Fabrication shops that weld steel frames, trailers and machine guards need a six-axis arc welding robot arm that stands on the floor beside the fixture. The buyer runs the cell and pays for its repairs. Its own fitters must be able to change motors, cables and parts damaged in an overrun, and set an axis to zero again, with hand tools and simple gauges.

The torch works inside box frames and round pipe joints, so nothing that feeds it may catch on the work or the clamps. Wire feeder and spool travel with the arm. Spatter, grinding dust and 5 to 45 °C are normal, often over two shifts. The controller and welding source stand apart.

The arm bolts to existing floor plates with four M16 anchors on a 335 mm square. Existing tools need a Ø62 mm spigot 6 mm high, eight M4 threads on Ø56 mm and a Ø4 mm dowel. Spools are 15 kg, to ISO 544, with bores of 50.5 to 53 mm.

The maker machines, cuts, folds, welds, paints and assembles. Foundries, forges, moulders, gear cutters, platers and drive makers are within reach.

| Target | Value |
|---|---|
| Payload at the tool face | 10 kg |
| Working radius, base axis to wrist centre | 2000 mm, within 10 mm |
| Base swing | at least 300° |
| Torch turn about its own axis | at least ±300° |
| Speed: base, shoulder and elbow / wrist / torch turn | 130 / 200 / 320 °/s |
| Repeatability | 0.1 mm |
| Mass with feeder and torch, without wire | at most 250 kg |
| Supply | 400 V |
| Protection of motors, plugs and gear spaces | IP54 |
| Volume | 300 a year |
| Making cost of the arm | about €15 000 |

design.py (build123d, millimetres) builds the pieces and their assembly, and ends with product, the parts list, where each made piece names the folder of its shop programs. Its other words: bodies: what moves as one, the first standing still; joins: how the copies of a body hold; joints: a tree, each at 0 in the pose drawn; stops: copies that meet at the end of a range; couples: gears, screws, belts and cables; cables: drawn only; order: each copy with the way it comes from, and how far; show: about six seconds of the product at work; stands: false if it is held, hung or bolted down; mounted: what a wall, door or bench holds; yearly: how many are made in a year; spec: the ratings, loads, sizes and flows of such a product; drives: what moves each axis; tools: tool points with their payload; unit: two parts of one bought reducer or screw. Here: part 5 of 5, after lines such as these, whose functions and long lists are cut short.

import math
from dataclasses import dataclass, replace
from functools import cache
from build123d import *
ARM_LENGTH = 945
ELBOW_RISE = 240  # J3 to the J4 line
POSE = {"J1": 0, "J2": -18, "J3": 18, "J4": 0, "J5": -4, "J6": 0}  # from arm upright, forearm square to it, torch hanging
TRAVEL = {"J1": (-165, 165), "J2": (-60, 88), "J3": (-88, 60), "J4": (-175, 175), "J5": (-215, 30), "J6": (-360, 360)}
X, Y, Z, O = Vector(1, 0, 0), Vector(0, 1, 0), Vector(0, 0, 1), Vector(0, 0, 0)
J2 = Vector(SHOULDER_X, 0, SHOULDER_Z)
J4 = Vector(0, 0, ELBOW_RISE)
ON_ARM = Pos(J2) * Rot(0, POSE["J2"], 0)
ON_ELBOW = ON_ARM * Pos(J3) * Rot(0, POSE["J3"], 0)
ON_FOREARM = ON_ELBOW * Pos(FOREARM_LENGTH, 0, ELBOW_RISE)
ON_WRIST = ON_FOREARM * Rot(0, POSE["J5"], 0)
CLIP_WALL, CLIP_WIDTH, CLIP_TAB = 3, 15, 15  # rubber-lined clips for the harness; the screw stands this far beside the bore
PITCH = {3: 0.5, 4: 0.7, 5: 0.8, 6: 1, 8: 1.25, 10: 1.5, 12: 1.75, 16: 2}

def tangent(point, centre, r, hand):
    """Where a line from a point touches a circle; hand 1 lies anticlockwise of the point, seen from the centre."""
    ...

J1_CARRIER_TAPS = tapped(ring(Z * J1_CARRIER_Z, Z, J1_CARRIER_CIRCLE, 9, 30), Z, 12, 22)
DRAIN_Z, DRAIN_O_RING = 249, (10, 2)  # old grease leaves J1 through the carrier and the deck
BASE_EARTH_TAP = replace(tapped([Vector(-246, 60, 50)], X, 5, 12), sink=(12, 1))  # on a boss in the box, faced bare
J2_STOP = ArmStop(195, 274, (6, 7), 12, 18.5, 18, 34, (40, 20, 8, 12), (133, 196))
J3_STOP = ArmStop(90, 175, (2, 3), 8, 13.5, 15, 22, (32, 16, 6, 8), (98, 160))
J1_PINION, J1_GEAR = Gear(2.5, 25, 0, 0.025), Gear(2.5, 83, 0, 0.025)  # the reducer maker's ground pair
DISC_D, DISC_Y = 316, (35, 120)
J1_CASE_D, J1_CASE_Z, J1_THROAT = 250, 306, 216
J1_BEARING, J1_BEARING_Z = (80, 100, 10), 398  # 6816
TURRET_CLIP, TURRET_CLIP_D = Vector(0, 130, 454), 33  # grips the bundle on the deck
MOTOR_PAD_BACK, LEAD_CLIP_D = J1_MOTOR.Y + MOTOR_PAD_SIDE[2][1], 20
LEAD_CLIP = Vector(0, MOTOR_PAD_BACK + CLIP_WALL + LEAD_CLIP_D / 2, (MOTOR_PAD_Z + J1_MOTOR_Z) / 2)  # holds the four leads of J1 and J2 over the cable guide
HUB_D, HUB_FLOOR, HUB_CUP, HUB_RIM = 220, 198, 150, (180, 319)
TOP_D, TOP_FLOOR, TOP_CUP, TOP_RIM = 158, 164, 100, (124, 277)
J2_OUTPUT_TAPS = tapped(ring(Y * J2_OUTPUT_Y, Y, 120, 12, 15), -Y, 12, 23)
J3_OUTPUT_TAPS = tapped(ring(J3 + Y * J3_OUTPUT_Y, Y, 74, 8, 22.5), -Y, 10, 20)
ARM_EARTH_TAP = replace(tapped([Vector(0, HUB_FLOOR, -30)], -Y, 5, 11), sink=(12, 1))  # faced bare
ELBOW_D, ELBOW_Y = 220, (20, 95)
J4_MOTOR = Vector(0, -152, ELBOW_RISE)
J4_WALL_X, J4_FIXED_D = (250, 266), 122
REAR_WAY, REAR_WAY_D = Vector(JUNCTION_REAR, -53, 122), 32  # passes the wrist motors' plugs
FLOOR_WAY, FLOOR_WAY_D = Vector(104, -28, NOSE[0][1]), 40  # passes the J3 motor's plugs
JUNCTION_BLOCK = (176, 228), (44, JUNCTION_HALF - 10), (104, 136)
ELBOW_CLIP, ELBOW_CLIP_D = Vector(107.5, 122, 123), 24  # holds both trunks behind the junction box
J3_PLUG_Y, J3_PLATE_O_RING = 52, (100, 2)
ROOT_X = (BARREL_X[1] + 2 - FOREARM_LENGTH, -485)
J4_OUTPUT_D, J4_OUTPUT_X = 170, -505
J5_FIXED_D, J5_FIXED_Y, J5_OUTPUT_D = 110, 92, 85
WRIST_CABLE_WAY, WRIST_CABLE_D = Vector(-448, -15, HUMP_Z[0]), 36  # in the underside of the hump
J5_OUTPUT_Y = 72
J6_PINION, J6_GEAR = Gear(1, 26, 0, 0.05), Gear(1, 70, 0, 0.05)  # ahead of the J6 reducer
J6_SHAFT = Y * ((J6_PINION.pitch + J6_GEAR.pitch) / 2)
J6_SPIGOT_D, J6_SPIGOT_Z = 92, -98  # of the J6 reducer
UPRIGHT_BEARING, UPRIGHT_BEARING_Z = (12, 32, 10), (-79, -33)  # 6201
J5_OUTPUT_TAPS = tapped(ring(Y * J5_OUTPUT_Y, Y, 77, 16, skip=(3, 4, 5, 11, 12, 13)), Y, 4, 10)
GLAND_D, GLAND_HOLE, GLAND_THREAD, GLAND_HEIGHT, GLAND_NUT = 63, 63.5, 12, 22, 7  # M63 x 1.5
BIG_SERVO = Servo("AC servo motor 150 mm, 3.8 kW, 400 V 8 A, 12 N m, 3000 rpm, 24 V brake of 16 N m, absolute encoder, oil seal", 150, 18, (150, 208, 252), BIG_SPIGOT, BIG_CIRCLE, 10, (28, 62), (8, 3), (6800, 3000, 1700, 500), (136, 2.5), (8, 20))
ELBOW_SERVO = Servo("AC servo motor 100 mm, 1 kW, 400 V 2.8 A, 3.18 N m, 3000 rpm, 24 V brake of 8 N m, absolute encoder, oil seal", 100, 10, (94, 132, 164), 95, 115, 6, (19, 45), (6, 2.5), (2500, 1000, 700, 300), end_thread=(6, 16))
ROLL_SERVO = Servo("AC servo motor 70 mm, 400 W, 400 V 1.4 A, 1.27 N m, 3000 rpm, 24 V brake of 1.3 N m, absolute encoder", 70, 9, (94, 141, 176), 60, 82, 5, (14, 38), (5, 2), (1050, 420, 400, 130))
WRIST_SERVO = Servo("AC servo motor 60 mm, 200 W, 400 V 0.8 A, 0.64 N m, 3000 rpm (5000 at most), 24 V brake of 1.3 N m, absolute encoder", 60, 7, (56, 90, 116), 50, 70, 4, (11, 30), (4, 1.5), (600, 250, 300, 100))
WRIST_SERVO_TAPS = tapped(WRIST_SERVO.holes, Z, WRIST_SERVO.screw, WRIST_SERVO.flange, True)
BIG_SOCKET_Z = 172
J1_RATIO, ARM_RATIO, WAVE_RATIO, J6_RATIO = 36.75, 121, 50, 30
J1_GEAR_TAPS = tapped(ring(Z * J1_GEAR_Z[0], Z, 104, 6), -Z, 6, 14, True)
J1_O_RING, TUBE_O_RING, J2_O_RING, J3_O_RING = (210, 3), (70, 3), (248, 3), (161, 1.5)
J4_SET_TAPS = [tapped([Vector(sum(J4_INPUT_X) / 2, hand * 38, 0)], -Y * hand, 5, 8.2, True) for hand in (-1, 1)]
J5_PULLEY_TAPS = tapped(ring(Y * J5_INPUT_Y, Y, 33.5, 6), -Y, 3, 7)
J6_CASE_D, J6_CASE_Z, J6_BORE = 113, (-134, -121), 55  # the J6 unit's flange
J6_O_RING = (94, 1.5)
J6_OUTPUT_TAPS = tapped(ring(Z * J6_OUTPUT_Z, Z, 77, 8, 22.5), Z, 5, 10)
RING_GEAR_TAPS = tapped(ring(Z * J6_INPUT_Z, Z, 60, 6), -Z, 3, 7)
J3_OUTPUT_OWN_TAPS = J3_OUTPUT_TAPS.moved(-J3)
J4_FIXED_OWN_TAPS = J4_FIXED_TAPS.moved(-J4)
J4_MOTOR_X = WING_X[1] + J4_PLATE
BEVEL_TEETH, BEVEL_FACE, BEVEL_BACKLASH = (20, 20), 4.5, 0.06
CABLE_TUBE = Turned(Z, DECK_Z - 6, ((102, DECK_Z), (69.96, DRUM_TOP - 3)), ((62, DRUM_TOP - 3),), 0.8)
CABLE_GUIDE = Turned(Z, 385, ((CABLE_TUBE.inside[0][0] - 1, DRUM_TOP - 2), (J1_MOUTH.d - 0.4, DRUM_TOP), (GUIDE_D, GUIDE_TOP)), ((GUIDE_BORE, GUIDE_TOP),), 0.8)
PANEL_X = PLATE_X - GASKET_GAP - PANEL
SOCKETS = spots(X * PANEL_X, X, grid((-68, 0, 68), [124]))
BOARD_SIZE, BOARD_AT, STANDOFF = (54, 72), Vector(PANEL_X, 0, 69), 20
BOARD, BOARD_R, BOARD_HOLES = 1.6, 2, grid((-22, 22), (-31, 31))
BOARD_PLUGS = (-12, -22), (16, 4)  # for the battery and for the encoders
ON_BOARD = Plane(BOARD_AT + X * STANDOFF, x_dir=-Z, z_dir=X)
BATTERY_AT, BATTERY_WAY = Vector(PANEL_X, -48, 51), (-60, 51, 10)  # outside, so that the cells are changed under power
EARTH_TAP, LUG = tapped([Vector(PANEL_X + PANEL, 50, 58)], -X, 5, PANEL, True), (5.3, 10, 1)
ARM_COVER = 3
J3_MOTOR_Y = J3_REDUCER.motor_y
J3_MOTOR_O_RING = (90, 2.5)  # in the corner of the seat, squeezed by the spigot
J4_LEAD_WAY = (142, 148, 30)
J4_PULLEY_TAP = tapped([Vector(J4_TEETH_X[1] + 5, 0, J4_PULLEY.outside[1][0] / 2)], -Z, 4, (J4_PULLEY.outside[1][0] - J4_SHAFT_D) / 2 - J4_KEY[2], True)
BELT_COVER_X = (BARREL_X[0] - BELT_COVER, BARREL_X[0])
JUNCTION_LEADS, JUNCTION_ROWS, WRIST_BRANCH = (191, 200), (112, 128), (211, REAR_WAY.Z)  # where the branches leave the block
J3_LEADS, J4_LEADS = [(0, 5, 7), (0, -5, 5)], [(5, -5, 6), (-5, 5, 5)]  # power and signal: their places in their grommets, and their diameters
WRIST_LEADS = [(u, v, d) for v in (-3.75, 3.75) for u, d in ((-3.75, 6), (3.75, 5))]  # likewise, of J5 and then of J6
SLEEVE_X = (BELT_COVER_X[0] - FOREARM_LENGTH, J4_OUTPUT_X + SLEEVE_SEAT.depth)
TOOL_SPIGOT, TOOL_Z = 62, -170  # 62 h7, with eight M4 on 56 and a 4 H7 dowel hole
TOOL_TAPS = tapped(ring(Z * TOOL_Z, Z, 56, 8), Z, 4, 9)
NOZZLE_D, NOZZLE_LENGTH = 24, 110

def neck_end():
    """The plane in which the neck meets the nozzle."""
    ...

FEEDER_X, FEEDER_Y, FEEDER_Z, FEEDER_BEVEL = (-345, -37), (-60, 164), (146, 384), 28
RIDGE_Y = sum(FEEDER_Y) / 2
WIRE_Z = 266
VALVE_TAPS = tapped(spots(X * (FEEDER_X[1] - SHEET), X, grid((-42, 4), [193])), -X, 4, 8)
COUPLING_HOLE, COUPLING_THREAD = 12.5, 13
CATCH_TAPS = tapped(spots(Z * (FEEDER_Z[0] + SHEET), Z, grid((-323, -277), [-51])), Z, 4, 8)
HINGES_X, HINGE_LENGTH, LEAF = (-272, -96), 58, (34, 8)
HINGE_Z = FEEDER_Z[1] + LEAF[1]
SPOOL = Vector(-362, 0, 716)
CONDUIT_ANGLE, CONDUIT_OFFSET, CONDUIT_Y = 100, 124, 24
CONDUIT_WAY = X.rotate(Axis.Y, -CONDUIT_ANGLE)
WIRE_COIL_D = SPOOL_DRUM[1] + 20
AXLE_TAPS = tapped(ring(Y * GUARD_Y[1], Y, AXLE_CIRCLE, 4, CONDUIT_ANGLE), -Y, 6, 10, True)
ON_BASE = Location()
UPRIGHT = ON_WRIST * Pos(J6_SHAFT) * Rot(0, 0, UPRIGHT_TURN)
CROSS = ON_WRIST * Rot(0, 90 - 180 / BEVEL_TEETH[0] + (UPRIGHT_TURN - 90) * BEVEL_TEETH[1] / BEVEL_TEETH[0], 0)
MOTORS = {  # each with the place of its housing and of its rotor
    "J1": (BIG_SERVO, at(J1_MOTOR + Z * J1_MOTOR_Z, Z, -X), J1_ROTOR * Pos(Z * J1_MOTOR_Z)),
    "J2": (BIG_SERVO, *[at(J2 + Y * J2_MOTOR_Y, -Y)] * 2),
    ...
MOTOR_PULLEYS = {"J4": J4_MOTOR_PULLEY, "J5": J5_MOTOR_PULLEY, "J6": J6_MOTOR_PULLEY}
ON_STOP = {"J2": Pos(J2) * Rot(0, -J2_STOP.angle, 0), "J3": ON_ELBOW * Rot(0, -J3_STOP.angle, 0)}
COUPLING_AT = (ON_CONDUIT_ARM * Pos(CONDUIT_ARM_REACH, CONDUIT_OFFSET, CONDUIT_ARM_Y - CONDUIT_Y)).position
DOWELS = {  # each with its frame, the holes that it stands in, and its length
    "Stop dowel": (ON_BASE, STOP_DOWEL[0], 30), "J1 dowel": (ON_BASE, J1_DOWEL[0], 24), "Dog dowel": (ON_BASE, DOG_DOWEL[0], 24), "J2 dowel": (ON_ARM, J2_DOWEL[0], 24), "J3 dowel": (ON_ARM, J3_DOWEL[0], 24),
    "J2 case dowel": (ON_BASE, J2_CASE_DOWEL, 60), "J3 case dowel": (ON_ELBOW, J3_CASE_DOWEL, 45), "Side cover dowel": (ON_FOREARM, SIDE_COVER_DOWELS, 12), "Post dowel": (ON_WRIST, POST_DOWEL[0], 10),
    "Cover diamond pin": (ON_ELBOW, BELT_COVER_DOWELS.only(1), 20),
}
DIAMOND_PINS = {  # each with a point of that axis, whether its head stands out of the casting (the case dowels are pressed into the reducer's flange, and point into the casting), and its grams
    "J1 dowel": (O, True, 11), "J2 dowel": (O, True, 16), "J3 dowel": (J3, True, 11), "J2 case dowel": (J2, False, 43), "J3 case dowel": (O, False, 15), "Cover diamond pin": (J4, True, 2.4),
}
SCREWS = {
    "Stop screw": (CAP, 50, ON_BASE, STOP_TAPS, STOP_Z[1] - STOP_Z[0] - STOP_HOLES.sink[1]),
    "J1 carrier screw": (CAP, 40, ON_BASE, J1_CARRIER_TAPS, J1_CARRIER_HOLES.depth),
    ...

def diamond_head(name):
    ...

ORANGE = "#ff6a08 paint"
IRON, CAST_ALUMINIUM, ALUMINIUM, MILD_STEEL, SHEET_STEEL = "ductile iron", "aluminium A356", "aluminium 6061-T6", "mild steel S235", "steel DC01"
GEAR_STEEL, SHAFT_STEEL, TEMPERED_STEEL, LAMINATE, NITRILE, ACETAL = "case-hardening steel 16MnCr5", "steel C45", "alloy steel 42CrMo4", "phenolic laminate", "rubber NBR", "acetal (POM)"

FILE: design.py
MADE = {
    "Base": (IRON, ORANGE), "J1 stop": (MILD_STEEL, ORANGE), "J1 cable tube": (MILD_STEEL, "blackened steel"),
    "Connector gasket": (NITRILE, "black rubber"), "Connector plate": (MILD_STEEL, ORANGE), "Battery board": ("FR4", "green plastic"),
    "Turret": (CAST_ALUMINIUM, ORANGE), "J1 dust ring": (NITRILE, "black rubber"), "J1 dog": (MILD_STEEL, ORANGE),
    "Spool bracket": (MILD_STEEL, "dark grey paint"), "Guard disc": ("PC", "clear"), "Guard band": ("PC", "clear"), "Conduit arm": (MILD_STEEL, "dark grey paint"),
    "Lower arm": (CAST_ALUMINIUM, ORANGE), "Shoulder cover": (ALUMINIUM, ORANGE), "Elbow cover": (ALUMINIUM, ORANGE),
    "Elbow": (CAST_ALUMINIUM, ORANGE), "J3 motor plate": (ALUMINIUM, ORANGE), "Junction cover": (SHEET_STEEL, ORANGE),
    "J4 drive shaft": (ALUMINIUM, "aluminium"), "J4 motor plate": (MILD_STEEL, "zinc steel"), "J4 belt cover": (ALUMINIUM, ORANGE),
    "Feeder riser": (ALUMINIUM, ORANGE), "Feeder tray": (ALUMINIUM, ORANGE), "Feeder insulator": (LAMINATE, "#2a1608 plastic"),
    "Feeder case": (SHEET_STEEL, ORANGE), "Feeder back": (SHEET_STEEL, ORANGE), "Feeder lid": (SHEET_STEEL, ORANGE),
    "Forearm": (CAST_ALUMINIUM, ORANGE), "J4 sleeve": ("PVC", "black plastic"), "Wrist motor plate": (MILD_STEEL, "zinc steel"),
    "Cross cartridge": (SHAFT_STEEL, "steel"), "J6 cross shaft": (TEMPERED_STEEL, "steel"), "Cross spacer": (SHAFT_STEEL, "steel"),
    "Forearm cover": (ALUMINIUM, ORANGE),
    "Wrist body": (CAST_ALUMINIUM, ORANGE), "J6 pinion shaft": (GEAR_STEEL, "steel"), "Bearing spacer": (ALUMINIUM, "aluminium"),
    "J6 housing": (ALUMINIUM, ORANGE), "J6 skirt": (ALUMINIUM, ORANGE), "J6 ring gear": (GEAR_STEEL, "steel"), "Tool flange": (SHAFT_STEEL, ORANGE),
    "Torch insulator": (LAMINATE, "#14261a plastic"), "Torch disc": (ALUMINIUM, "aluminium"), "Torch holder": (ALUMINIUM, "aluminium"),
    "J2 stop": (MILD_STEEL, ORANGE), "J3 stop": (MILD_STEEL, ORANGE), "J1 cable guide": (ACETAL, "#ff6a08 plastic"), "Pulley collar": (SHAFT_STEEL, "steel"), "J6 liner": (ACETAL, "dark grey plastic"),
}


def bought(name, finish, material, grams, *taps):
    return {"bought": name, "finish": finish, "material": material, "grams": grams, **({"threads": [t for holes in taps for t in holes.threads()]} if taps else {})}


def unit(name, parts, finish="steel", material="steel"):
    """The parts of one bought unit, each with its grams and its tapped holes."""
    return {part: bought(name, finish, material, *given) for part, given in parts.items()}


def servo(prefix, m, stator_taps=(), rotor_taps=()):
    parts = unit(m.name, {f"{prefix} motor stator": (m.grams[0], *stator_taps), f"{prefix} motor brake": m.grams[2:3], f"{prefix} motor encoder": m.grams[3:]}, "#2b2b2d paint")
    return {**parts, **unit(m.name, {f"{prefix} motor rotor": (m.grams[1], *rotor_taps)})}


def bearing(prefix, name, grams):
    return unit(name, {f"{prefix} bearing inner": [round(0.4 * grams)], f"{prefix} bearing outer": [round(0.6 * grams)]})


def rubber(name, grams):
    return bought(name, "black rubber", NITRILE, grams)


TORCH = "robot MIG/MAG torch 350 A, 22 degree neck, with collision sensor and swivel"
BOUGHT = {
    **servo("Main", BIG_SERVO, (), [BIG_SERVO.end_tap]), **servo("J3", ELBOW_SERVO, (), [ELBOW_SERVO.end_tap]), **servo("J4", ROLL_SERVO), **servo("Wrist", WRIST_SERVO, [WRIST_SERVO_TAPS]),
    **unit("hollow cycloidal reducer size 120C, ratio 36.75, 1176 N m, with main bearings for a tilting moment of 3920 N m", {"J1 reducer carrier": (10000, J1_CARRIER_TAPS), "J1 reducer case": [6800], "J1 reducer input": (2700, J1_GEAR_TAPS)}),
    **unit("cycloidal reducer size 125, ratio 121, 1225 N m, with main bearings", {"J2 reducer case": [7000], "J2 reducer output": (9700, J2_OUTPUT_TAPS), "J2 reducer input": [700]}),
    **unit("cycloidal reducer size 40E, ratio 121, 412 N m, with main bearings", {"J3 reducer case": [3700], "J3 reducer output": (5200, J3_OUTPUT_OWN_TAPS), "J3 reducer input": [400]}),
    **unit("hollow strain wave reducer size 40, bore 46, ratio 50, 137 N m, with crossed roller bearing", {"J4 reducer ring": (2400, J4_FIXED_OWN_TAPS), "J4 reducer output": [2000], "J4 reducer input": (1000, *J4_SET_TAPS)}),
    **unit("hollow strain wave reducer size 25, bore 29, ratio 50, 39 N m, with crossed roller bearing", {"J5 reducer ring": [650], "J5 reducer output": (1230, J5_OUTPUT_TAPS), "J5 reducer input": (180, J5_PULLEY_TAPS)}),
    **unit("large-bore strain wave reducer size 32, 113 x 62.5, bore 55, ratio 30, 30 N m (48 peak), with crossed roller bearing", {"J6 reducer ring": [1050], "J6 reducer output": (650, J6_OUTPUT_TAPS), "J6 reducer input": (500, RING_GEAR_TAPS)}),
    "J1 centre gear": bought("centre gear for the 120C reducer, module 2.5, 83 teeth, hardened and ground to DIN 5", "steel", "steel", 3050),
    "J1 pinion": bought("input gear for the 120C reducer, module 2.5, 25 teeth, hardened and ground to DIN 5, bore 28 with keyway", "steel", "steel", 950),
    **bearing("J1", "ball bearing 6816, 80 x 100 x 10", 150), **bearing("J4", "ball bearing 6812-2RS, 60 x 78 x 10", 105), **bearing("Upright", "ball bearing 6201, 12 x 32 x 10", 37),
    "Cross bearing inner": {"bought": "BEARING 6901"}, "Cross bearing outer": {"bought": "BEARING 6901"},
    **{f"{name} O-ring": {"bought": f"ORING {size[0]}x{size[1]}"} for name, size in (
        ("J1", J1_O_RING), ("Tube", TUBE_O_RING), ("J2", J2_O_RING), ("J3", J3_O_RING), ("Motor", BIG_SERVO.seal), ("J3 motor", J3_MOTOR_O_RING), ("J3 plate", J3_PLATE_O_RING), ("J6", J6_O_RING), ("Drain", DRAIN_O_RING))},
    "J1 lip seal": rubber("lip seal 70 x 85 x 6", 22), "J6 upper seal": rubber("lip seal 50 x 58 x 4", 5), "Gear room O-ring": rubber("round cord seal ring NBR, bore 104, cord 1.5", 0.7),
    "Lead grommet": rubber("split rubber grommet 30 for two leads", 7), "Hump grommet": rubber("split rubber grommet 36 for four leads", 13),
    "Junction grommet": rubber("split ribbed push-in rubber grommet 32 for four leads", 11), "Floor grommet": rubber("split ribbed push-in rubber grommet 40 for two leads", 18),
    **{f"{joint} buffer": {**bought(f"polyurethane stop buffer {d} x {height}, 90 Shore A, on a steel disc with stud M{thread}", "black rubber", "TPU", grams),
                           "threads": [{"male": True, "d": thread, "pitch": PITCH[thread], "from": O, "to": Z * -length}]}
       for joint, (d, height, thread, length), grams in (("J2", J2_STOP.buffer, 48), ("J3", J3_STOP.buffer, 26))},
    "Harness gland": {**bought("split cable gland M63 x 1.5, with an insert for up to six cables and blanking plugs", "black plastic", "PA6", 70), "threads": [{"male": True, "d": GLAND_D, "pitch": 1.5, "from": O, "to": Z * -GLAND_THREAD}]},
    "Gland nut": {**bought("split lock nut M63 x 1.5", "black plastic", "PA6", 14), "threads": [{"male": False, "d": GLAND_D, "pitch": 1.5, "from": O, "to": Z * GLAND_NUT}]},
    "Turret clip": bought(f"rubber-lined cable clamp DIN 3016, {TURRET_CLIP_D} x 15", "zinc steel", "steel", 21), "Elbow clip": bought(f"rubber-lined cable clamp DIN 3016, {ELBOW_CLIP_D} x 15", "zinc steel", "steel", 17),
    "Lead clip": bought(f"rubber-lined cable clamp DIN 3016, {LEAD_CLIP_D} x 15", "zinc steel", "steel", 15),
    "Insulating bush": bought("glass-epoxy insulating bush for M4, 6 x 7, flange 13 x 2", "green plastic", "FR4", 0.7), "Tool washer": bought("thick washer DIN 7349 M4, captive", "blackened steel", "steel", 1.2),
    "J4 belt": bought("timing belt 10 T5 500", "black rubber", "TPU", 12), "J5 belt": bought("timing belt 10 T5 925", "black rubber", "TPU", 22), "J6 belt": bought("timing belt 10 T5 1035", "black rubber", "TPU", 25),
    **{f"{j} motor pulley": bought(f"flanged timing pulley T5, zero gap, {p.gear.teeth} teeth, bore {p.servo.shaft[0]} with keyway", "aluminium", "aluminium", round(2.5 * p.gear.teeth), p.tap) for j, p in MOTOR_PULLEYS.items()},
    "J4 pulley": bought("timing pulley T5, zero gap, 48 teeth, finish bored 60 with keyway", "aluminium", "aluminium", 110, J4_PULLEY_TAP),
    "J5 pulley": bought("timing pulley T5, zero gap, 40 teeth, finish bored and drilled for a 38 hollow shaft", "aluminium", "aluminium", 65),
    "J6 pulley": bought("timing pulley T5, zero gap, 20 teeth, finish bored 12 with keyway", "aluminium", "aluminium", 25),
    **{name: bought("hardened and ground mitre gear, module 1, 20 teeth, bore 8, 1.2 N m", "steel", "steel", 18) for name in ("Bevel pinion", "Bevel gear")},
    **{name: bought("slotted spring pin ISO 8752, 2.5 x 16", "blackened steel", "spring steel", 0.4) for name in ("Pinion pin", "Gear pin")},
    **{name: {"bought": f"ISO2338 {holes.d}x{length}"} for name, (_, holes, length) in DOWELS.items() if name not in DIAMOND_PINS},
    **{name: bought(f"hardened and ground diamond dowel pin {DOWELS[name][1].d} r6 x {DOWELS[name][2]}, head {diamond_head(name):g} long", "steel", "steel", grams)
       for name, (_, _, grams) in DIAMOND_PINS.items()},
    "J2 washer": bought("hardened washer ISO 7089 M12, 300 HV, captive", "blackened steel", "steel", 6), "J3 washer": bought("hardened washer ISO 7089 M10, 300 HV, captive", "blackened steel", "steel", 3.5),
    "Slot washer": bought("thick washer DIN 7349 M8, captive", "blackened steel", "steel", 9),
    "J4 shaft key": bought("parallel key DIN 6885 A 6 x 6 x 20", "steel", "steel", 5),
    "Tool dowel": bought("insulating zirconia dowel pin 4 m6 x 20", "white plastic", "ceramic", 1.5), "Cover dowel": {"bought": "ISO2338 5x20"},
    "Cross shaft key": bought("parallel key DIN 6885 A 4 x 4 x 12", "steel", "steel", 1.4), "Pinion washer": bought("shaft end washer 9 x 36 x 6", "steel", "steel", 45),
    "Cross shaft washer": bought("thick washer DIN 7349 M5", "steel", "steel", 2.4), "Retainer washer": bought("washer ISO 7093 M4", "steel", "steel", 0.8),
    "Standoff": {"bought": f"STANDOFF M3x{STANDOFF}"}, "Clinch nut": {"bought": "CLINCH M4"},
    "Power socket": bought("heavy-duty socket 16 B, 40 contacts and earth, 500 V 16 A", "grey paint", "aluminium", 280), "Encoder socket": bought("heavy-duty screened socket 16 B, 72 contacts, 250 V 10 A", "grey paint", "aluminium", 260),
    "Welding socket": bought("heavy-duty modular socket 16 B: 300 A contact for 95 mm2 (350 A at 60% duty), gas coupling, 12 signal contacts", "grey paint", "aluminium", 380),
    "Earth lug": bought("toothed ring terminal M5 for 2.5 mm2", "zinc steel", "copper", 0.5),
    "Battery pack": bought("sealed battery box with lid, for two lithium thionyl chloride cells 3.6 V, with fuse, lead and keyed plug", "black plastic", "ABS", 70),
    "Junction block": bought("potted harness breakout IP67, two trunks to five branches, 500 V 10 A", "black plastic", "PA6-GF30 V0", 90),
    **unit("friction hinge 58 x 68, 0.9 N m", {"Back hinge leaf": [55], "Lid hinge leaf": [50]}, ORANGE, "zinc"), "Lid pull": bought("snap-in flush pull 28 x 45", "black plastic", "PA6", 6),
    "Lid catch": bought("neodymium magnetic catch 60 x 14 x 13, 25 N across a gap of 0.2", "black plastic", "PA6", 26, CATCH_TAPS),
    **unit("four-roll wire drive 24 V 80 W with encoder, insulated foot and Euro torch socket", {"Feed drive": [2900]}, "dark grey paint", "aluminium"),
    **unit("four-roll wire drive 24 V 80 W with encoder, insulated foot and Euro torch socket", {"Feed roll": [130]}),
    "Gas valve": bought("shielding gas solenoid valve 24 V 6 W", "black plastic", "brass", 150, VALVE_TAPS),
    **unit("spool hub with friction brake, for ISO 544 spools, bore 50.5 to 53", {"Spool axle": (260, AXLE_TAPS)}, "aluminium", "aluminium"),
    **unit("spool hub with friction brake, for ISO 544 spools, bore 50.5 to 53", {"Spool hub": [220], "Spool cap": [40]}, "#303032 plastic", "PA6-GF30"),
    "Spool": bought("wire spool 320 x 103, bore 50.5", "#303032 plastic", "PS", 850), "Welding wire": {**bought("welding wire ER70S-6, 1.2 mm, 4 kg left", "copper", "steel", 4000), "prop": True},
    "Conduit coupling": {**bought("insulating push-in bulkhead coupling M12 x 1.5 with collet, for wire conduit 10", "black plastic", "PA6-GF30", 6), "threads": [{"male": True, "d": 12, "pitch": 1.5, "from": O, "to": Z * -COUPLING_THREAD}]},
    "Wire trumpet": bought("polished alumina wire guide with trumpet mouth, bore 3, shank 7", "white plastic", "ceramic", 4),
    "Coupling nut": {**bought("thin nut M12 x 1.5", "blackened steel", "steel", 3), "threads": [{"male": False, "d": 12, "pitch": 1.5, "from": O, "to": Z * 4}]},
    **unit(TORCH, {"Torch body": [750], "Torch neck": [260]}, "#dcdcdc paint", "aluminium"), **unit(TORCH, {"Torch sleeve": [300], "Torch nut": [180], "Gas nozzle": [120]}, "brass", "brass"), **unit(TORCH, {"Contact tip": [45]}, "copper", "copper"),
    **{name: {"bought": f"{standard} M{taps.d}x{length}", "finish": "blackened steel"} for name, (standard, length, _, taps, _) in SCREWS.items()},
}

COUNT = {"Standoff": 4, "Retainer washer": 2, "Feed roll": 4, "Back hinge leaf": 2, "Lid hinge leaf": 2, "Harness gland": 3, "Gland nut": 3, "J2 buffer": 2, "J3 buffer": 2, "Earth lug": 3, "Conduit coupling": 2, "Coupling nut": 2, "Insulating bush": len(TOOL_TAPS.at), "Motor O-ring": 2, "Upright bearing inner": 2, "Upright bearing outer": 2,
         "Cross bearing inner": 2, "Cross bearing outer": 2, "J2 washer": len(J2_OUTPUT_TAPS.at), "J3 washer": len(J3_OUTPUT_TAPS.at), "Tool washer": len(TOOL_TAPS.at), "Slot washer": 2,
         **{name: len(holes.at) for name, (_, holes, _) in DOWELS.items()}, **{name: len(screw[3].at) for name, screw in SCREWS.items()}}


def copies(*names):
    """All copies of each piece named; a name with a number stands for that one copy."""
    return [copy for name in names for copy in ([name] if name[-1].isdigit() and name[-2] == "-" else [f"{name}-{k + 1}" for k in range(COUNT.get(name, 1))])]


def motor_copies(joint, *parts):
    prefix, number = {"J1": ("Main", 1), "J2": ("Main", 2), "J3": ("J3", 1), "J4": ("J4", 1), "J5": ("Wrist", 1), "J6": ("Wrist", 2)}[joint]
    return [f"{prefix} motor {part}-{number}" for part in parts or ("stator", "rotor", "brake", "encoder")]


def housing(joint):
    return motor_copies(joint, "stator", "brake", "encoder")


def rotor(joint):
    return motor_copies(joint, "rotor")


def place(frame, point):
    return [round(v, 3) for v in (frame * Pos(point)).position]


def aim(frame, way):
    return [round(v, 6) for v in (frame * Pos(way)).position - frame.position]


def hinge(name, on, moves, frame, point, axis, **more):
    travel = {"range": [end - POSE[name] for end in TRAVEL[name]]} if name in TRAVEL else {}
    return {"name": name, "type": "hinge", "on": on, "moves": moves, "at": place(frame, point), "axis": aim(frame, axis), **travel, **more}


def first(*names):
    return {"put": copies(*names)}


def put(names, way, travel, frame=ON_BASE):
    names = [names] if isinstance(names, str) else names
    return {"put": names if names[0][0] == "@" else copies(*names), "from": aim(frame, way), "travel": travel}


def drive_in(*names):
    """A step for each pattern of screws."""
    return [put(name, -SCREWS[name][3].way, SCREWS[name][1] + 12, SCREWS[name][2]) for name in names]


def press_in(name):
    frame, holes, length = DOWELS[name]
    return put(name, -holes.way, length, frame)


def group(name, steps, way, travel, frame=ON_BASE):
    return [{"group": name, "steps": steps}, put("@" + name, way, travel, frame)]


def with_pulley(joint):
    return [put(f"{joint} motor pulley", -Z, 45, MOTORS[joint][2]), *drive_in(f"{joint} pulley set screw")]


def with_stop(joint):
    return [put(f"{joint} stop", Y, 40), *drive_in(f"{joint} stop screw"), *[put(f"{joint} buffer-{k}", Z * hand, 20, ON_STOP[joint]) for k, hand in ((1, -1), (2, 1))]]


def with_gear(joint):
    return [put(f"{joint} reducer input", Y, 70), *drive_in(f"{joint} gear screw")]


def with_gland(number):
    return [put(f"Harness gland-{number}", Y, 30), put(f"Gland nut-{number}", -Y, 20)]


def belt_on(name):
    return {"put": copies(name), "in_place": "wound"}


def rings(prefix, number=1):
    return [f"{prefix} bearing inner-{number}", f"{prefix} bearing outer-{number}"]


def reducer(joint, *parts):
    return [f"{joint} reducer {part}" for part in parts]


FRAMES = {"base": ON_BASE, "turret": ON_BASE, "lower arm": ON_ARM, "elbow": ON_ELBOW, "forearm": ON_FOREARM, "wrist": ON_WRIST, "flange": ON_WRIST}
SOCKET_X = PANEL_X + 16
TRUNK_Y, TRUNK_Z, TRUNK_R = 2, TURRET_CLIP.Z, 58  # the bundle's place in the J1 tube, its height over the turret, its bends
LOOP_Y = 435, 385  # how far the loops at J2 and J3 stand out
WRIST_LEADS_Y, TORCH_CABLE_Y = -11.5, 8  # their places in the J4 sleeve, which they fill to 36%


def run(body, r, *corners):
    """A stretch that is tied to one body: straight from corner to corner, with bends of radius r."""
    points = [Vector(c) for c in corners]
    stops = [(points[0], points[1] - points[0])]
    for last, corner, following in zip(points, points[1:], points[2:]):
        come, go = (corner - last).normalized(), (following - corner).normalized()
        half = math.radians(come.get_angle(go)) / 2
        stops += [(corner - come * r * math.tan(half), come), (corner + (go - come).normalized() * (r / math.cos(half) - r), come + go), (corner + go * r * math.tan(half), go)]
    stops.append((points[-1], points[-1] - points[-2]))
    kept = [stop for stop, following in zip(stops, stops[1:]) if (stop[0] - following[0]).length > 2] + stops[-1:]
    return [through(body, p, way) for p, way in kept]


def through(body, point, way):
    return [body, place(FRAMES[body], Vector(point)), aim(FRAMES[body], Vector(way).normalized())]


def cable(d, *stretches, finish="black rubber"):
    return {"d": d, "finish": finish, "through": [stop for stretch in stretches for stop in stretch]}


def from_base(socket, contact, x, y):
    """From a socket into the J1 tube, in which the cable twists."""
    start = Vector(SOCKET_X, SOCKETS[socket].Y, SOCKETS[socket].Z + contact)
    return run("base", 60, start, start + X * 60, (x, y, start.Z), (x, y, CABLE_TUBE.start))


def to_main_motor(joint, lead, contact, in_tube, in_clip, *corners):
    """Up the tube, out of the guide, through the clip and round to a motor's power (0) or signal (1) socket."""
    height, mouth = ((BIG_SOCKET_Z, 129), (BIG_SERVO.ends[1] + 22, 78))[lead]
    ends = [place(MOTORS[joint][1], Vector(0, mouth + more, height)) for more in ((46, 0), (32, 0))[lead]]
    clip = LEAD_CLIP + Vector(in_clip)
    return [*from_base(1 + lead, contact, *in_tube), *run("turret", (36, 24)[lead], (*in_tube, CABLE_GUIDE.start), (*in_tube, CABLE_TUBE.end), clip - Z * CLIP_WIDTH, clip + Z * 36, *corners, *ends)]


def to_shoulder(socket, contact, u, v):
    """Through J1 and round the back of J2; u and v are its place in the bundle."""
    z = TRUNK_Z - v
    return [*from_base(socket, contact, u, TRUNK_Y + v),
            *run("turret", TRUNK_R - v, (u, TRUNK_Y + v, z - TRUNK_R + v), (u, TRUNK_Y + v, z), (u, 200, z)),
            *run("turret", 90, (u, 300, z), (u, LOOP_Y[0] + u, z), (J2.X / 2 + u, LOOP_Y[0] + u, (J2.Z + TRUNK_Z) / 2 - v))]


def trunk(socket, contact, u, v, end, *corners):
    """On up the lower arm and round the back of J3; end is where it turns to the elbow."""
    x = Vector(end[0], LOOP_Y[1], end[1])
    return [*to_shoulder(socket, contact, u, v),
            *run("lower arm", TRUNK_R + v, (-u, HUB_RIM[1] + ARM_COVER + GLAND_HEIGHT, -v), (-u, 262 - v, -v), (-u, 228 - v, ARM_LENGTH + v), (-u, TOP_RIM[1] + ARM_COVER + GLAND_HEIGHT, ARM_LENGTH + v)),
            *run("elbow", TRUNK_R, (x.X / 2, x.Y, x.Z / 2), x, *corners)]


def to_junction(socket, contact, u, v, rise, y):
    """A trunk that passes the elbow's clip by rise above its middle, and enters the junction block at y."""
    x, z = ELBOW_CLIP.X, ELBOW_CLIP.Z + rise
    return trunk(socket, contact, u, v, (x, z), (x, y, z), (JUNCTION_BLOCK[0][0], y, z))


def from_junction(column, row):
    return Vector(JUNCTION_LEADS[column], JUNCTION_BLOCK[1][0], JUNCTION_ROWS[row])


def to_j3_motor(lead):
    start, way, y = from_junction(0, lead), FLOOR_WAY + Vector(J3_LEADS[lead][:2]), J3_MOTOR_Y - ELBOW_SERVO.ends[lead] - 19
    high, top = REAR_WAY.Z - 4, ELBOW_SERVO.frame / 2 + 8 + 9 * lead
    return run("elbow", 22 - 6 * lead, start, (start.X, 14, start.Z), (150, way.Y, high), (way.X, way.Y, high), (way.X, way.Y, top), (40, y, top), (lead * 2 - 56, y, top), (lead * 2 - 56, y, 14 - 4 * lead))


def to_j4_motor(lead):
    start, x, z = from_junction(1, lead), J4_LEAD_WAY[0] + J4_LEADS[lead][0], J4_LEAD_WAY[1] + J4_LEADS[lead][1]
    end = Vector(J4_MOTOR_X + ROLL_SERVO.ends[lead] + (-13, 20)[lead], J4_MOTOR.Y, ELBOW_RISE - ROLL_SERVO.frame / 2 - (10, 7)[lead])
    return run("elbow", 19, start, start - Y * 56, (x, -62, z), (x, end.Y + 34 - 40 * lead, z), (end.X, end.Y, 160 - 14 * lead), end)


def to_wrist_motor(joint, lead, *loop):
    """Out of the back of the junction box, through the J4 sleeve, in which it twists, and up into the hump; there its loop, behind the motors' ends,
    is long enough to reach the power (0) or signal (1) socket while the motors are still outside."""
    m, (u, v, d), (x, z) = WRIST_SERVO, WRIST_LEADS[2 * (joint == "J6") + lead], WRIST_BRANCH
    way, y, hump = REAR_WAY + Vector(0, u, v), WRIST_LEADS_Y + u, WRIST_CABLE_WAY + Vector(v, u, 0)
    socket, out = ((ON_FOREARM.inverse() * MOTORS[joint][1] * Pos(0, m.frame / 2 + (10, 7)[lead] + more, (m.ends[0] - 12, m.ends[2] - 10)[lead])).position for more in (0, 3 * d + 4))
    return cable(d, run("elbow", 36, (x - u, JUNCTION_BLOCK[1][0], z + v), (x - u, way.Y, z + v), (4 + v, way.Y, way.Z), (4 + v, way.Y, 174), (4 + v, y, ELBOW_RISE - v), (BELT_COVER_X[0], y, ELBOW_RISE - v)),
                 [through("forearm", (SLEEVE_X[1], y, -v), X)], run("forearm", 3 * d + 2, (hump.X - 24, hump.Y, -v), (hump.X, hump.Y, -v), hump + Z * 12),
                 run("forearm", 3 * d + 2, (*loop[0][:2], 110), *loop, out, socket))


def welding_wire():
    """Straight from the coil's tangent into the trumpet."""
    throat = COUPLING_AT - CONDUIT_WAY * COUPLING_THREAD
    x, z = tangent((throat.X, throat.Z), (SPOOL.X, SPOOL.Z), WIRE_COIL_D / 2 + 0.6, 1)
    return run("turret", 100, (x, CONDUIT_Y, z), throat, COUPLING_AT + CONDUIT_WAY * 3)


# The cabinet (left out) has six 400 V drives, a 24 V supply, the encoder inputs and the two-channel stop circuit, which cuts drives, brakes and arc.
# Rails:  400 V from the drives, 21.8 A rated in all, 24 A peak a phase on J1 and J2 (two 16 A contacts each)   power socket
#         24 V 3.5 A from the cabinet's brake outputs, one for each brake                                        power socket
#         5 V 0.6 A from the drives' encoder ports; 3.6 V from the battery board keeps the turn counts           encoder socket
#         24 V 4 A from the welder for wire drive and gas valve; welding current 350 A on 95 mm2; shielding gas  welding socket
# J1, J2: drives 1 and 2, motor and brake by a cable 4 x 1.5 + 2 x 0.5 each, encoder by a screened cable each.
# J3 to J6: drives 3 to 6, motors and brakes by the power trunk 16 x 0.75 + 8 x 0.5, encoders by the signal trunk, and from the junction block by two leads each,
#           which end in keyed plugs at the motors; those of J5 and J6 are torsion cables with a spatter-proof PUR sheath, and lie loose beside the torch cable.
# Protective earth: from the power socket to the connector plate, the base and the lower arm, each on its own screw, and to every motor by a core of its cable.
# The harness is tied behind the sockets, clipped to the turret (bundle and motor leads) and the elbow, and gripped by split glands and grommets; between these it twists.
# Wire drive, its encoder, gas valve and the torch's collision switch (through the torch cable, to the stop circuit): the control cable.
CABLES = [
    cable(10, to_main_motor("J1", 0, -6, (-14.5, -15), (-5, 1.2), (-145, -30, 560), (-145, -300, 639))),
    cable(6, to_main_motor("J1", 1, 0, (-4, -22.5), (-3, -6.5), (-8, -36, 560), (-140, -36, 640), (-140, -235, 697))),
    cable(10, to_main_motor("J2", 0, -18, (14.5, -15), (5, 1.2), (17, -20, 600), (80, -60, 770))),
    cable(6, to_main_motor("J2", 1, -18, (4, -22.5), (3, -6.5), (60, -60, 620), (90, -208, 705))),
    cable(14, to_junction(1, 20, -9.5, 0, -5, 55)),  # power trunk
    cable(10, to_junction(2, 18, -3, -11, 7, 57)),  # signal trunk
    cable(19, trunk(0, -14, 7, 0, (-103, 206), (-103, 130, 206), (-86, 65, 262), (-86, 21, 262))),  # welding current
    cable(8, trunk(0, 20, -6.4, 10.7, (-111, 187), (-111, 110, 187), (-60, 40, 176), (-60, -6, 176))),  # gas hose
    cable(8, trunk(0, 6, 1.5, 12.4, (-121, 204), (-121, 24, 204))),  # control cable
    *[cable(J3_LEADS[lead][2], to_j3_motor(lead)) for lead in (0, 1)],
    *[cable(J4_LEADS[lead][2], to_j4_motor(lead)) for lead in (0, 1)],
    to_wrist_motor("J5", 0, (-454, -31, 158), (-356, -31, 158)),
    to_wrist_motor("J5", 1, (-454, -20, 160), (-373, -20, 160)),
    to_wrist_motor("J6", 0, (-444, -31, 146), (-402, -31, 146), (-410, -31, 66)),
    to_wrist_motor("J6", 1, (-444, -20, 146), (-406, -20, 146), (-406, -20, 79)),
    cable(22, [through("elbow", (-76, 0, WIRE_Z), X), through("elbow", (BELT_COVER_X[0], TORCH_CABLE_Y, ELBOW_RISE), X), through("forearm", (ROOT_X[1], TORCH_CABLE_Y, 0), X),  # torch cable: current, wire, gas and switch
               through("wrist", Z * -60, -Z), through("flange", Z * TOOL_Z, -Z), through("flange", Z * -196, -Z)]),
    cable(6, run("elbow", 21, (-60, -21, 222), (-60, -21, 236), (-82, -14, 250))),  # gas from the valve to the torch socket
    cable(4, run("elbow", 15, (-98, 18, 200), (-66, 18, 205), (-66, -6, 205))),  # the valve's coil
    cable(4, run("base", 12, (SOCKET_X, 6, 160), (SOCKET_X + 20, 6, 160), (SOCKET_X + 20, 42, 140), (SOCKET_X + 20, 44, 76), EARTH_TAP.at[0] + X * 6), finish="green plastic"),  # protective earth to the plate
    cable(4, run("base", 12, (SOCKET_X, -4, 160), (SOCKET_X + 30, -4, 160), (SOCKET_X + 30, 46, 140), (SOCKET_X + 18, 54, 76), BASE_EARTH_TAP.at[0] + Vector(-3, 0, 4)), finish="green plastic"),  # to the casting
    cable(4, to_shoulder(1, 6, 6, -13), run("lower arm", 30, (-6, HUB_RIM[1] + ARM_COVER + GLAND_HEIGHT, 13), (-6, 296, 13), (22, 270, -6), ARM_EARTH_TAP.at[0] + Vector(5, 2, 0)), finish="green plastic"),  # and to the lower arm
    *[cable(1.6, run("base", 11, (PANEL_X, BATTERY_WAY[0], BATTERY_WAY[1] + more), (PANEL_X + 46, BATTERY_WAY[0], BATTERY_WAY[1] + more), *[ON_BOARD.from_local_coords((BOARD_PLUGS[0][0] - more, BOARD_PLUGS[0][1], up)) for up in (26, BOARD)]), finish=f"{colour} plastic")
      for more, colour in ((0, "red"), (-2.5, "black"))],
    cable(5, run("base", 18, *[ON_BOARD.from_local_coords((*BOARD_PLUGS[1], up)) for up in (BOARD, 36)], (PANEL_X + 56, SOCKETS[2].Y, 93), (SOCKET_X, SOCKETS[2].Y, 93))),  # battery board to the encoder socket
    # The wire conduit is cut 2.5 m long, for its ends stand 2.1 m apart at full stretch; it is drawn without that slack
    cable(10, [through("turret", COUPLING_AT + CONDUIT_WAY * 3, CONDUIT_WAY), through("turret", (-560, CONDUIT_Y, 1010), (-0.28, 0, 1)),
               through("elbow", (-484, 0, 120), (0.3, 0, 1)), through("elbow", (FEEDER_X[0] - 3, 0, WIRE_Z), X)]),
    cable(1.2, welding_wire(), finish="copper"),
]

ORDER = [
    first("Base"), press_in("Stop dowel"), put("J1 stop", Z, 60), *drive_in("Stop screw", "J1 drain plug"), press_in("J1 dowel"),
    *group("turret", [
        first("Turret"), put("J1 lip seal", -Z, 170),
        *group("J1 reducer", [first(*reducer("J1", "carrier", "case", "input")), put("J1 O-ring", Z, 100), put("Tube O-ring", -Z, 20), put("J1 centre gear", Z, 50), *drive_in("Centre gear screw"),
                              put(rings("J1"), Z, 20), put("Drain O-ring", -Z, 20)], -Z, 170),
        *drive_in("J1 case screw"), put("J1 dust ring", -Z, 20), press_in("Dog dowel"), put("J1 dog", -Z, 70), *drive_in("Dog screw")], Z, 100),
    *drive_in("J1 carrier screw"), put("J1 cable tube", -Z, 430), *drive_in("Tube screw"), {"put": copies("J1 cable guide"), "path": [[0, 0, 42], [-300, 0, 0]]}, *drive_in("Guide screw"),
    *group("J1 motor", [first(*motor_copies("J1")), put("Motor O-ring-1", -Z, 70), put("J1 pinion", -Z, 70), put("Pinion washer", -Z, 10), *drive_in("Pinion screw")], Z, 130),
    *drive_in("J1 motor screw", "J1 grease plug", "J1 outlet plug"),
    *group("J2 reducer", [first(*reducer("J2", "case", "output")), press_in("J2 case dowel"), put("J2 O-ring", -Y, 100)], Y, 150), *drive_in("J2 case screw", "J2 grease plug"), *with_stop("J2"),
    *group("J2 motor", [first(*motor_copies("J2")), put("Motor O-ring-2", Y, 70), *with_gear("J2")], -Y, 220), *drive_in("J2 motor screw"),
    *group("lower arm", [first("Lower arm"), press_in("J2 dowel"), press_in("J3 dowel")], Y, 80), put("J2 washer", Y, 140), *drive_in("J2 output screw"), put("Earth lug-3", Y, 140), *drive_in("Arm earth screw"),
    *group("elbow", [
        first("Elbow"), *group("J3 reducer", [first(*reducer("J3", "case", "output")), press_in("J3 case dowel"), put("J3 O-ring", -Y, 80)], Y, 100), *drive_in("J3 case screw"), *with_stop("J3"),
        *group("J3 plate", [first("J3 motor plate"), put("J3 plate O-ring", Y, 20), put("J3 motor O-ring", -Y, 20)], -Y, 120), *drive_in("J3 plate screw"),
        *group("J3 motor", [first(*motor_copies("J3")), *with_gear("J3")], -Y, 150), *drive_in("J3 motor screw", "J3 grease plug", "J3 outlet plug")], -Y, 70),
    put("J3 washer", Y, 130), *drive_in("J3 output screw"),
    *group("forearm", [
        first("Forearm"), put(reducer("J4", "ring", "output", "input"), -X, 80), *drive_in("J4 output screw"), put("J4 sleeve", -X, 110),
        *group("J4 shaft", [first("J4 drive shaft"), put(rings("J4"), -X, 20), put("J4 shaft key", Z, 10), put("J4 pulley", X, 210), *drive_in("J4 hub set screw")], -X, 230),
        *drive_in("J4 near set screw", "J4 far set screw"),
        put(reducer("J5", "ring", "output", "input"), Y, 110), *drive_in("J5 fixed screw"), put("J5 pulley", Y, 30), *drive_in("J5 pulley screw"),
        *group("wrist", [
            first("Wrist body"), put("J6 upper seal", -Z, 40, ON_WRIST),
            *group("upright shaft", [first("J6 pinion shaft"), put(rings("Upright", 1), Z, 80, ON_WRIST), put("Bearing spacer", Z, 70, ON_WRIST), put(rings("Upright", 2), Z, 40, ON_WRIST),
                                     put("Bevel gear", Z, 30, ON_WRIST), put("Gear pin", X, 25, UPRIGHT)], -Z, 110, ON_WRIST),
            put("Retainer washer", -Z, 30, ON_WRIST), *drive_in("Retainer screw"),
            *group("spindle", [first("J6 housing"), *group("J6 reducer", [first(*reducer("J6", "ring", "output", "input")), put("J6 O-ring", Z, 40, ON_WRIST)], -Z, 40, ON_WRIST), *drive_in("J6 case screw"),
                               put("J6 ring gear", Z, 20, ON_WRIST), *drive_in("Ring gear screw"), put("Gear room O-ring", Z, 40, ON_WRIST)], -Z, 50, ON_WRIST),
            put("J6 skirt", -Z, 40, ON_WRIST), *drive_in("J6 housing screw"),
            *group("flange", [first("Tool flange"), put("J6 liner", Z, 30, ON_WRIST)], -Z, 100, ON_WRIST), *drive_in("J6 output screw"),
            *group("cross shaft", [first("J6 cross shaft"), put("Bevel pinion", -Y, 20), put("Pinion pin", X, 25, CROSS), put(rings("Cross", 1), Y, 70), put("Cross spacer", Y, 60),
                                   put("Cross cartridge", Y, 70), put(rings("Cross", 2), Y, 30), put("Pulley collar", Y, 30), put("Cross shaft key", Z, 10, CROSS)], Y, 30),
            *drive_in("Cartridge screw", "Wrist grease plug", "Wrist outlet plug")], -Y, 70),
        *drive_in("J5 output screw"), press_in("Side cover dowel")], X, 270),
    *drive_in("J4 fixed screw"),
    *group("J4 motor", [first("J4 motor plate"), put(motor_copies("J4"), X, 50), *drive_in("J4 motor screw"), *with_pulley("J4")], X, 60),
    *drive_in("J4 plate screw"), belt_on("J4 belt"), put("Cover dowel", -X, 20), press_in("Cover diamond pin"),
    put("J4 belt cover", -X, 40), *drive_in("Belt cover screw"),
    # The harness is now pulled in, plugs first; clips and split grommets go round it. The wrist motors are plugged in outside the hump, on their leads' loops.
    put("Junction block", -Y, 170), *drive_in("Junction block screw"), put("Floor grommet", -Z, 20), put("Junction grommet", -X, 20), put("Hump grommet", -Z, 20),
    put("Elbow clip", Y, 30), *drive_in("Elbow clip screw"), put("Lead clip", Y, 40), *drive_in("Lead clip screw"), put("Turret clip", Y, 60), *drive_in("Turret clip screw"),
    *group("wrist motors", [first("Wrist motor plate"), put(motor_copies("J5"), -Y, 40), *drive_in("J5 motor screw"), put(motor_copies("J6"), -Y, 40), *drive_in("J6 motor screw"), *with_pulley("J5"), *with_pulley("J6")], Y, 180),
    *drive_in("Motor plate screw"), belt_on("J5 belt"), put("J6 pulley", Y, 40), put("Cross shaft washer", Y, 20), *drive_in("Cross shaft screw"), belt_on("J6 belt"),
    put("Forearm cover", Y, 20), *drive_in("Side cover screw"),
    put("Junction cover", -Y, 30), *drive_in("Junction cover screw"), put("Lead grommet", -Y, 20),
    *group("shoulder cover", [first("Shoulder cover"), *with_gland(1)], Y, 30), *drive_in("Shoulder cover screw"),
    *group("elbow cover", [first("Elbow cover"), *with_gland(2)], Y, 30), *drive_in("Elbow cover screw"),
    put("Earth lug-2", -X, 50), *drive_in("Base earth screw"), put("Connector gasket", -X, 20),
    *group("connector plate", [
        first("Connector plate"), put("Standoff", -X, 30), put("Welding socket", -X, 30), put("Power socket", -X, 30), put("Encoder socket", -X, 30), *drive_in("Socket screw"),
        put("Earth lug-1", X, 20), *drive_in("Plate earth screw"),
        put("Battery board", X, 20), *drive_in("Board screw"), put("Battery pack", -X, 20), *drive_in("Battery screw")], -X, 50),
    *drive_in("Panel screw"),
    put("Feeder riser", Z, 40), *group("tray", [first("Feeder tray"), put("Feeder insulator", Z, 20), *drive_in("Pad screw")], -X, 100), *drive_in("Riser screw"),
    put("Slot washer", Z, 20), *drive_in("Slot screw"),
    *group("feeder case", [
        first("Feeder case"), put("Feeder back", Y, 130), put([f"Clinch nut-{k}" for k in range(1, 5)], -Z, 10), *with_gland(3), put("Conduit coupling-2", -X, 20), put("Coupling nut-2", X, 20),
        put("Gas valve", -Y, 80), *drive_in("Valve screw"),
        put(["Feed drive", "Feed roll"], -Y, 230), put("Lid catch", Z, 20), *drive_in("Catch screw")], Z, 40),
    *drive_in("Feeder screw"),
    *group("lid", [first("Feeder lid"), put([f"Clinch nut-{k}" for k in range(5, 9)], -Z, 10), put("Lid pull", -Y, 20)], -Y, 130),
    put(["Back hinge leaf-1", "Lid hinge leaf-1"], Z, 20), put(["Back hinge leaf-2", "Lid hinge leaf-2"], Z, 20), *drive_in("Back hinge screw", "Lid hinge screw"),
    *group("spool holder", [
        first("Spool bracket"), *group("guard", [first("Guard disc"), put("Guard band", -Y, 20)], -Y, 20),
        put("Conduit arm", Y, 110), put("Conduit coupling-1", CONDUIT_WAY, 20), put("Coupling nut-1", -CONDUIT_WAY, 15), put("Wire trumpet", -CONDUIT_WAY, 15),
        put(["Spool axle", "Spool hub"], -Y, 140), *drive_in("Axle screw")], Y, 150),
    *drive_in("Bracket screw"), *group("spool", [first("Spool"), {"put": copies("Welding wire"), "in_place": "wound"}], -Y, 130), put("Spool cap", -Y, 20),
    put("Tool dowel", -Z, 20, ON_WRIST), put("Torch insulator", -Z, 30, ON_WRIST), put("Torch disc", -Z, 30, ON_WRIST), put("Insulating bush", -Z, 20, ON_WRIST), put("Tool washer", -Z, 20, ON_WRIST), *drive_in("Tool screw"),
    press_in("Post dowel"), put("Torch holder", -X, 40, ON_WRIST), *drive_in("Post screw"),
    put(["Torch body", "Torch sleeve", "Torch nut", "Torch neck", "Contact tip", "Gas nozzle"], -Z, 130, ON_WRIST), *drive_in("Clamp screw"),
]

product = {
    "name": "Six-axis arc welding robot, 10 kg, 2000 mm",
    "yearly": 300,
    "pieces": {**{name: {"folder": name.lower().replace(" ", "_"), "material": material, "finish": finish} for name, (material, finish) in MADE.items()}, **BOUGHT},
    "bodies": {
        "base": copies("Base"),
        "turret": copies("Turret", "J1 dust ring", "J1 dog", "J1 reducer case", "J1 O-ring", "Turret clip", "J1 bearing outer", "J1 lip seal", "Motor O-ring", *housing("J1"), *housing("J2"), "J2 reducer case", "J2 O-ring", "Spool bracket", "Guard disc", "Guard band",
                         "Conduit arm", "Conduit coupling-1", "Coupling nut-1", "Spool axle", "Dog dowel", "J1 case screw", "Dog screw", "J1 motor screw", "J1 grease plug", "J1 outlet plug", "Turret clip screw", "J2 case screw", "J2 motor screw", "J2 grease plug", "Bracket screw", "Axle screw",
                         "J1 cable guide", "Guide screw", "Lead clip", "Lead clip screw", "J2 case dowel", "J2 stop", "J2 buffer", "J2 stop screw", "Wire trumpet"),
        "J1 input": copies("J1 reducer input", "J1 centre gear", "J1 bearing inner", "Centre gear screw"),
        "J1 rotor": copies(*rotor("J1"), "J1 pinion", "Pinion washer", "Pinion screw"),
        "J2 rotor": copies(*rotor("J2"), "J2 reducer input", "J2 gear screw"),
        "spool": copies("Spool hub", "Spool", "Welding wire", "Spool cap"),
        "lower arm": copies("Lower arm", "J2 reducer output", "J3 reducer output", "Shoulder cover", "Elbow cover", "Harness gland-1", "Harness gland-2", "Gland nut-1", "Gland nut-2", "J2 dowel", "J3 dowel", "J2 washer", "J3 washer",
                            "Earth lug-3", "Arm earth screw", "J2 output screw", "J3 output screw", "Shoulder cover screw", "Elbow cover screw"),
        "elbow": copies("Elbow", "J3 reducer case", "J3 O-ring", "J3 motor plate", "J3 plate O-ring", "J3 motor O-ring", *housing("J3"), "Junction block", "Junction cover", "Lead grommet", "Junction grommet", "Floor grommet", "Elbow clip",
                        "J3 case dowel", "J3 stop", "J3 buffer", "J3 stop screw",
                        "J4 reducer ring", "J4 bearing outer", "J4 motor plate", *housing("J4"), "J4 belt", "J4 belt cover", "Cover dowel", "Cover diamond pin",
                        "Feeder riser", "Feeder tray", "Feeder insulator", "Feeder case", "Feeder back", "Back hinge leaf", *[f"Clinch nut-{k}" for k in range(1, 5)], "Harness gland-3", "Gland nut-3", "Conduit coupling-2", "Coupling nut-2", "Lid catch", "Feed drive", "Feed roll", "Gas valve",
                        "J3 case screw", "J3 plate screw", "J3 motor screw", "J3 grease plug", "J3 outlet plug", "Elbow clip screw", "Junction block screw", "Junction cover screw", "J4 fixed screw", "J4 plate screw", "J4 motor screw", "Belt cover screw",
                        "Riser screw", "Slot washer", "Slot screw", "Pad screw", "Feeder screw", "Valve screw", "Catch screw", "Back hinge screw"),
        "feeder lid": copies("Feeder lid", "Lid hinge leaf", "Lid pull", "Lid hinge screw", *[f"Clinch nut-{k}" for k in range(5, 9)]),
        "J3 rotor": copies(*rotor("J3"), "J3 reducer input", "J3 gear screw"),
        "J4 input": copies("J4 reducer input", "J4 drive shaft", "J4 shaft key", "J4 pulley", "J4 hub set screw", "J4 bearing inner", "J4 near set screw", "J4 far set screw"),
        "J4 rotor": copies(*rotor("J4"), "J4 motor pulley", "J4 pulley set screw"),
        "forearm": copies("Forearm", "J4 reducer output", "J4 sleeve", "Hump grommet", "Wrist motor plate", *housing("J5"), *housing("J6"), "J5 belt", "J6 belt", "J5 reducer ring", "Forearm cover", "Side cover dowel",
                          "J4 output screw", "J5 fixed screw", "Motor plate screw", "J5 motor screw", "J6 motor screw", "Side cover screw"),
        "J5 input": copies("J5 reducer input", "J5 pulley", "J5 pulley screw"),
        "J5 rotor": copies(*rotor("J5"), "J5 motor pulley", "J5 pulley set screw"),
        "J6 rotor": copies(*rotor("J6"), "J6 motor pulley", "J6 pulley set screw"),
        "wrist": copies("Wrist body", "J5 reducer output", "Cross cartridge", "Cross bearing outer", "Upright bearing outer", "Bearing spacer", "Retainer washer", "J6 upper seal", "J6 housing", "J6 skirt", "J6 reducer ring",
                        "J6 O-ring", "Gear room O-ring", "Cartridge screw", "J5 output screw", "Retainer screw", "J6 housing screw", "J6 case screw", "Wrist grease plug", "Wrist outlet plug"),
        "J6 input": copies("J6 reducer input", "J6 ring gear", "Ring gear screw"),
        "cross shaft": copies("J6 cross shaft", "Cross spacer", "Cross bearing inner", "Cross shaft key", "Pulley collar", "J6 pulley", "Cross shaft washer", "Cross shaft screw", "Bevel pinion", "Pinion pin"),
        "upright shaft": copies("J6 pinion shaft", "Upright bearing inner", "Bevel gear", "Gear pin"),
        "flange": copies("Tool flange", "J6 reducer output", "J6 liner", "J6 output screw", "Tool dowel", "Post dowel", "Torch insulator", "Insulating bush", "Torch disc", "Torch holder", "Tool washer", "Tool screw", "Post screw", "Clamp screw",
                         "Torch body", "Torch sleeve", "Torch nut", "Torch neck", "Contact tip", "Gas nozzle"),
    },
    "joins": [
        *[[a, b, "press"] for piece, seat in (
            ("J1 lip seal", "Turret"), ("J6 upper seal", "Wrist body"), ("J1 O-ring", "J1 reducer case"), ("Tube O-ring", "J1 reducer carrier"), ("J3 plate O-ring", "Elbow"), ("Junction grommet", "Elbow"), ("Floor grommet", "Elbow"),
            ("J2 case dowel", "J2 reducer case"), ("J3 case dowel", "J3 reducer case"), ("Wire trumpet", "Conduit coupling-1"),
            ("Standoff", "Connector plate"), ("Cover dowel", "Elbow"), ("Cover diamond pin", "Elbow"), ("Tool dowel", "Tool flange"),
            ("Stop dowel", "Base"), ("J1 dowel", "Base"), ("Dog dowel", "Turret"), ("J2 dowel", "Lower arm"), ("J3 dowel", "Lower arm"), ("Side cover dowel", "Forearm"), ("Post dowel", "Torch disc"),
            ("J1 bearing inner", "J1 reducer input"), ("J4 bearing inner", "J4 drive shaft"),
            ("Pinion pin", "J6 cross shaft"), ("Gear pin", "J6 pinion shaft"), ("Upright bearing inner", "J6 pinion shaft"), ("Cross bearing inner", "J6 cross shaft"))
          for a in copies(piece) for b in copies(seat)],
        *[[f"Clinch nut-{k}", "Feeder back-1" if k < 5 else "Feeder lid-1", "press"] for k in range(1, 9)],
        ["Feeder back-1", "Feeder case-1", "weld"],  # TIG stitches along both end walls
        ["J1 dust ring-1", "Turret-1", "glue"], ["J4 sleeve-1", "Forearm-1", "glue"], ["Guard band-1", "Guard disc-1", "glue"],
        ["Lid pull-1", "Feeder lid-1", "snap"], ["Torch body-1", "Torch holder-1", "clamp"], ["Welding wire-1", "Spool-1", "linked"],
    ],
    "joints": [
        hinge("J1", "base", "turret", ON_BASE, Z * J1_CASE_Z, Z),
        hinge("J2", "turret", "lower arm", ON_ARM, Y * DISC_Y[1], Y),
        hinge("J3", "lower arm", "elbow", ON_ELBOW, Y * ELBOW_Y[1], Y),
        hinge("J4", "elbow", "forearm", ON_FOREARM, X * (J4_OUTPUT_X - 12), X),
        hinge("J5", "forearm", "wrist", ON_FOREARM, Y * J5_FIXED_Y, Y),
        hinge("J6", "wrist", "flange", ON_WRIST, Z * J6_CASE_Z[0], Z),
        hinge("J1 input", "turret", "J1 input", ON_BASE, Z * J1_BEARING_Z, Z),
        hinge("J4 input", "elbow", "J4 input", ON_ELBOW, J4 + X * J4_WALL_X[1], X),
        hinge("J5 input", "forearm", "J5 input", ON_FOREARM, Y * J5_FIXED_Y, Y),
        hinge("J6 input", "wrist", "J6 input", ON_WRIST, Z * J6_SPIGOT_Z, Z),
        hinge("upright shaft", "wrist", "upright shaft", ON_WRIST, J6_SHAFT + Z * UPRIGHT_BEARING_Z[1], Z),
        hinge("cross shaft", "wrist", "cross shaft", ON_WRIST, Y * (J5_OUTPUT_Y + 4), Y),
        *[hinge(f"{j} rotor", on, f"{j} rotor", MOTORS[j][1], O, Z if j in ("J1", "J4") else -Z) for j, on in zip(MOTORS, ("turret", "turret", "elbow", "elbow", "forearm", "forearm"))],
        hinge("spool", "turret", "spool", ON_BASE, SPOOL, Y, holds_by=copies("Spool axle", "Spool hub")),
        hinge("feeder lid", "elbow", "feeder lid", ON_ELBOW, Vector(HINGES_X[0], RIDGE_Y, HINGE_Z), -X, range=[0, 180], holds_by=["Back hinge leaf-1", "Lid hinge leaf-1"]),
    ],
    "stops": [{"joint": "feeder lid", "at": 0, "between": copies("Feeder lid", "Feeder case")}, {"joint": "feeder lid", "at": 180, "between": ["Lid hinge leaf-1", "Back hinge leaf-1"]}],

    "couples": [
        {"follows": "J1 input", "drive": "J1", "ratio": J1_RATIO, "between": copies(*reducer("J1", "input", "carrier")), "unit": True},
        {"follows": "J1 rotor", "drive": "J1 input", "ratio": -J1_GEAR.teeth / J1_PINION.teeth, "between": copies("J1 pinion", "J1 centre gear")},
        {"follows": "J2 rotor", "drive": "J2", "ratio": ARM_RATIO, "between": copies(*reducer("J2", "input", "output")), "unit": True},
        {"follows": "J3 rotor", "drive": "J3", "ratio": -ARM_RATIO, "between": copies(*reducer("J3", "input", "output")), "unit": True},
        {"follows": "J4 input", "drive": "J4", "ratio": -WAVE_RATIO, "between": copies(*reducer("J4", "input", "output")), "unit": True},
        {"follows": "J4 rotor", "drive": "J4 input", "between": copies("J4 motor pulley", "J4 pulley"), "belt": "J4 belt-1"},
        {"follows": "J5 input", "drive": "J5", "ratio": WAVE_RATIO, "between": copies(*reducer("J5", "input", "output")), "unit": True},
        {"follows": "J5 rotor", "drive": "J5 input", "between": copies("J5 motor pulley", "J5 pulley"), "belt": "J5 belt-1"},
        {"follows": "J6 input", "drive": "J6", "ratio": -J6_RATIO, "between": copies(*reducer("J6", "input", "output")), "unit": True},
        {"follows": "upright shaft", "drive": "J6 input", "ratio": -J6_GEAR.teeth / J6_PINION.teeth, "between": copies("J6 pinion shaft", "J6 ring gear")},
        {"follows": "cross shaft", "drive": "upright shaft", "ratio": BEVEL_TEETH[1] / BEVEL_TEETH[0], "between": copies("Bevel pinion", "Bevel gear")},
        {"follows": "J6 rotor", "drive": "cross shaft", "between": copies("J6 motor pulley", "J6 pulley"), "belt": "J6 belt-1"},
    ],
    # Rated and peak: what motor and gearing give, or what the reducer bears, whichever is less; the J1 drive is limited below both.
    "drives": [
        {"joint": joint, "by": motor_copies(joint, "stator", "rotor"), "rated": rated, "peak": peak, "speed": speed, "brake": True, **({"with": "J5"} if joint == "J6" else {})}
        for joint, rated, peak, speed in (("J1", 980, 2450, 148), ("J2", 1225, 3060, 148), ("J3", 327, 980, 148), ("J4", 71, 210, 222), ("J5", 36, 98, 222), ("J6", 24, 48, 360))
    ],
    "tools": [{"on": "Tool flange-1", "at": place(ON_WRIST, Z * TOOL_Z), "payload_kg": 10}],
    "cables": CABLES,
    "order": ORDER,
    "show": [
        {"move": {"J1": -35, "J2": 48, "J3": -22, "J5": -22}, "seconds": 1.2},
        {"move": {"J1": -20, "J2": 62, "J3": -18, "J4": 20, "J5": -50, "J6": -90}, "seconds": 0.9},
        {"move": {"J1": 20, "J2": 62, "J3": -18, "J4": -20, "J5": -50, "J6": 90, "spool": 240}, "seconds": 2.2, "steady": True},
        {"move": {"J1": 60, "J2": 25, "J3": -45, "J4": 90, "J5": -130, "J6": 290}, "seconds": 1.2},
        {"move": {"J1": 0, "J2": 0, "J3": 0, "J4": 0, "J5": 0, "J6": 0}, "seconds": 1.2},
    ],
    "stands": False,
    "mounted": ["Base-1"],
    # 203 kg for the arm, and an estimated 22 kg for feeder, torch, spool and their brackets
    "spec": {"grams": 225000, "volts": 400, "watts": 5000, "ip": 54,
             "flows": [{"of": "shielding gas", "bar": 0.1, "in": place(ON_WRIST, Z * -200), "out": place(ON_WRIST * neck_end().location, Vector(6, 0, NOZZLE_LENGTH - 6)), "bore": 2}]},
}
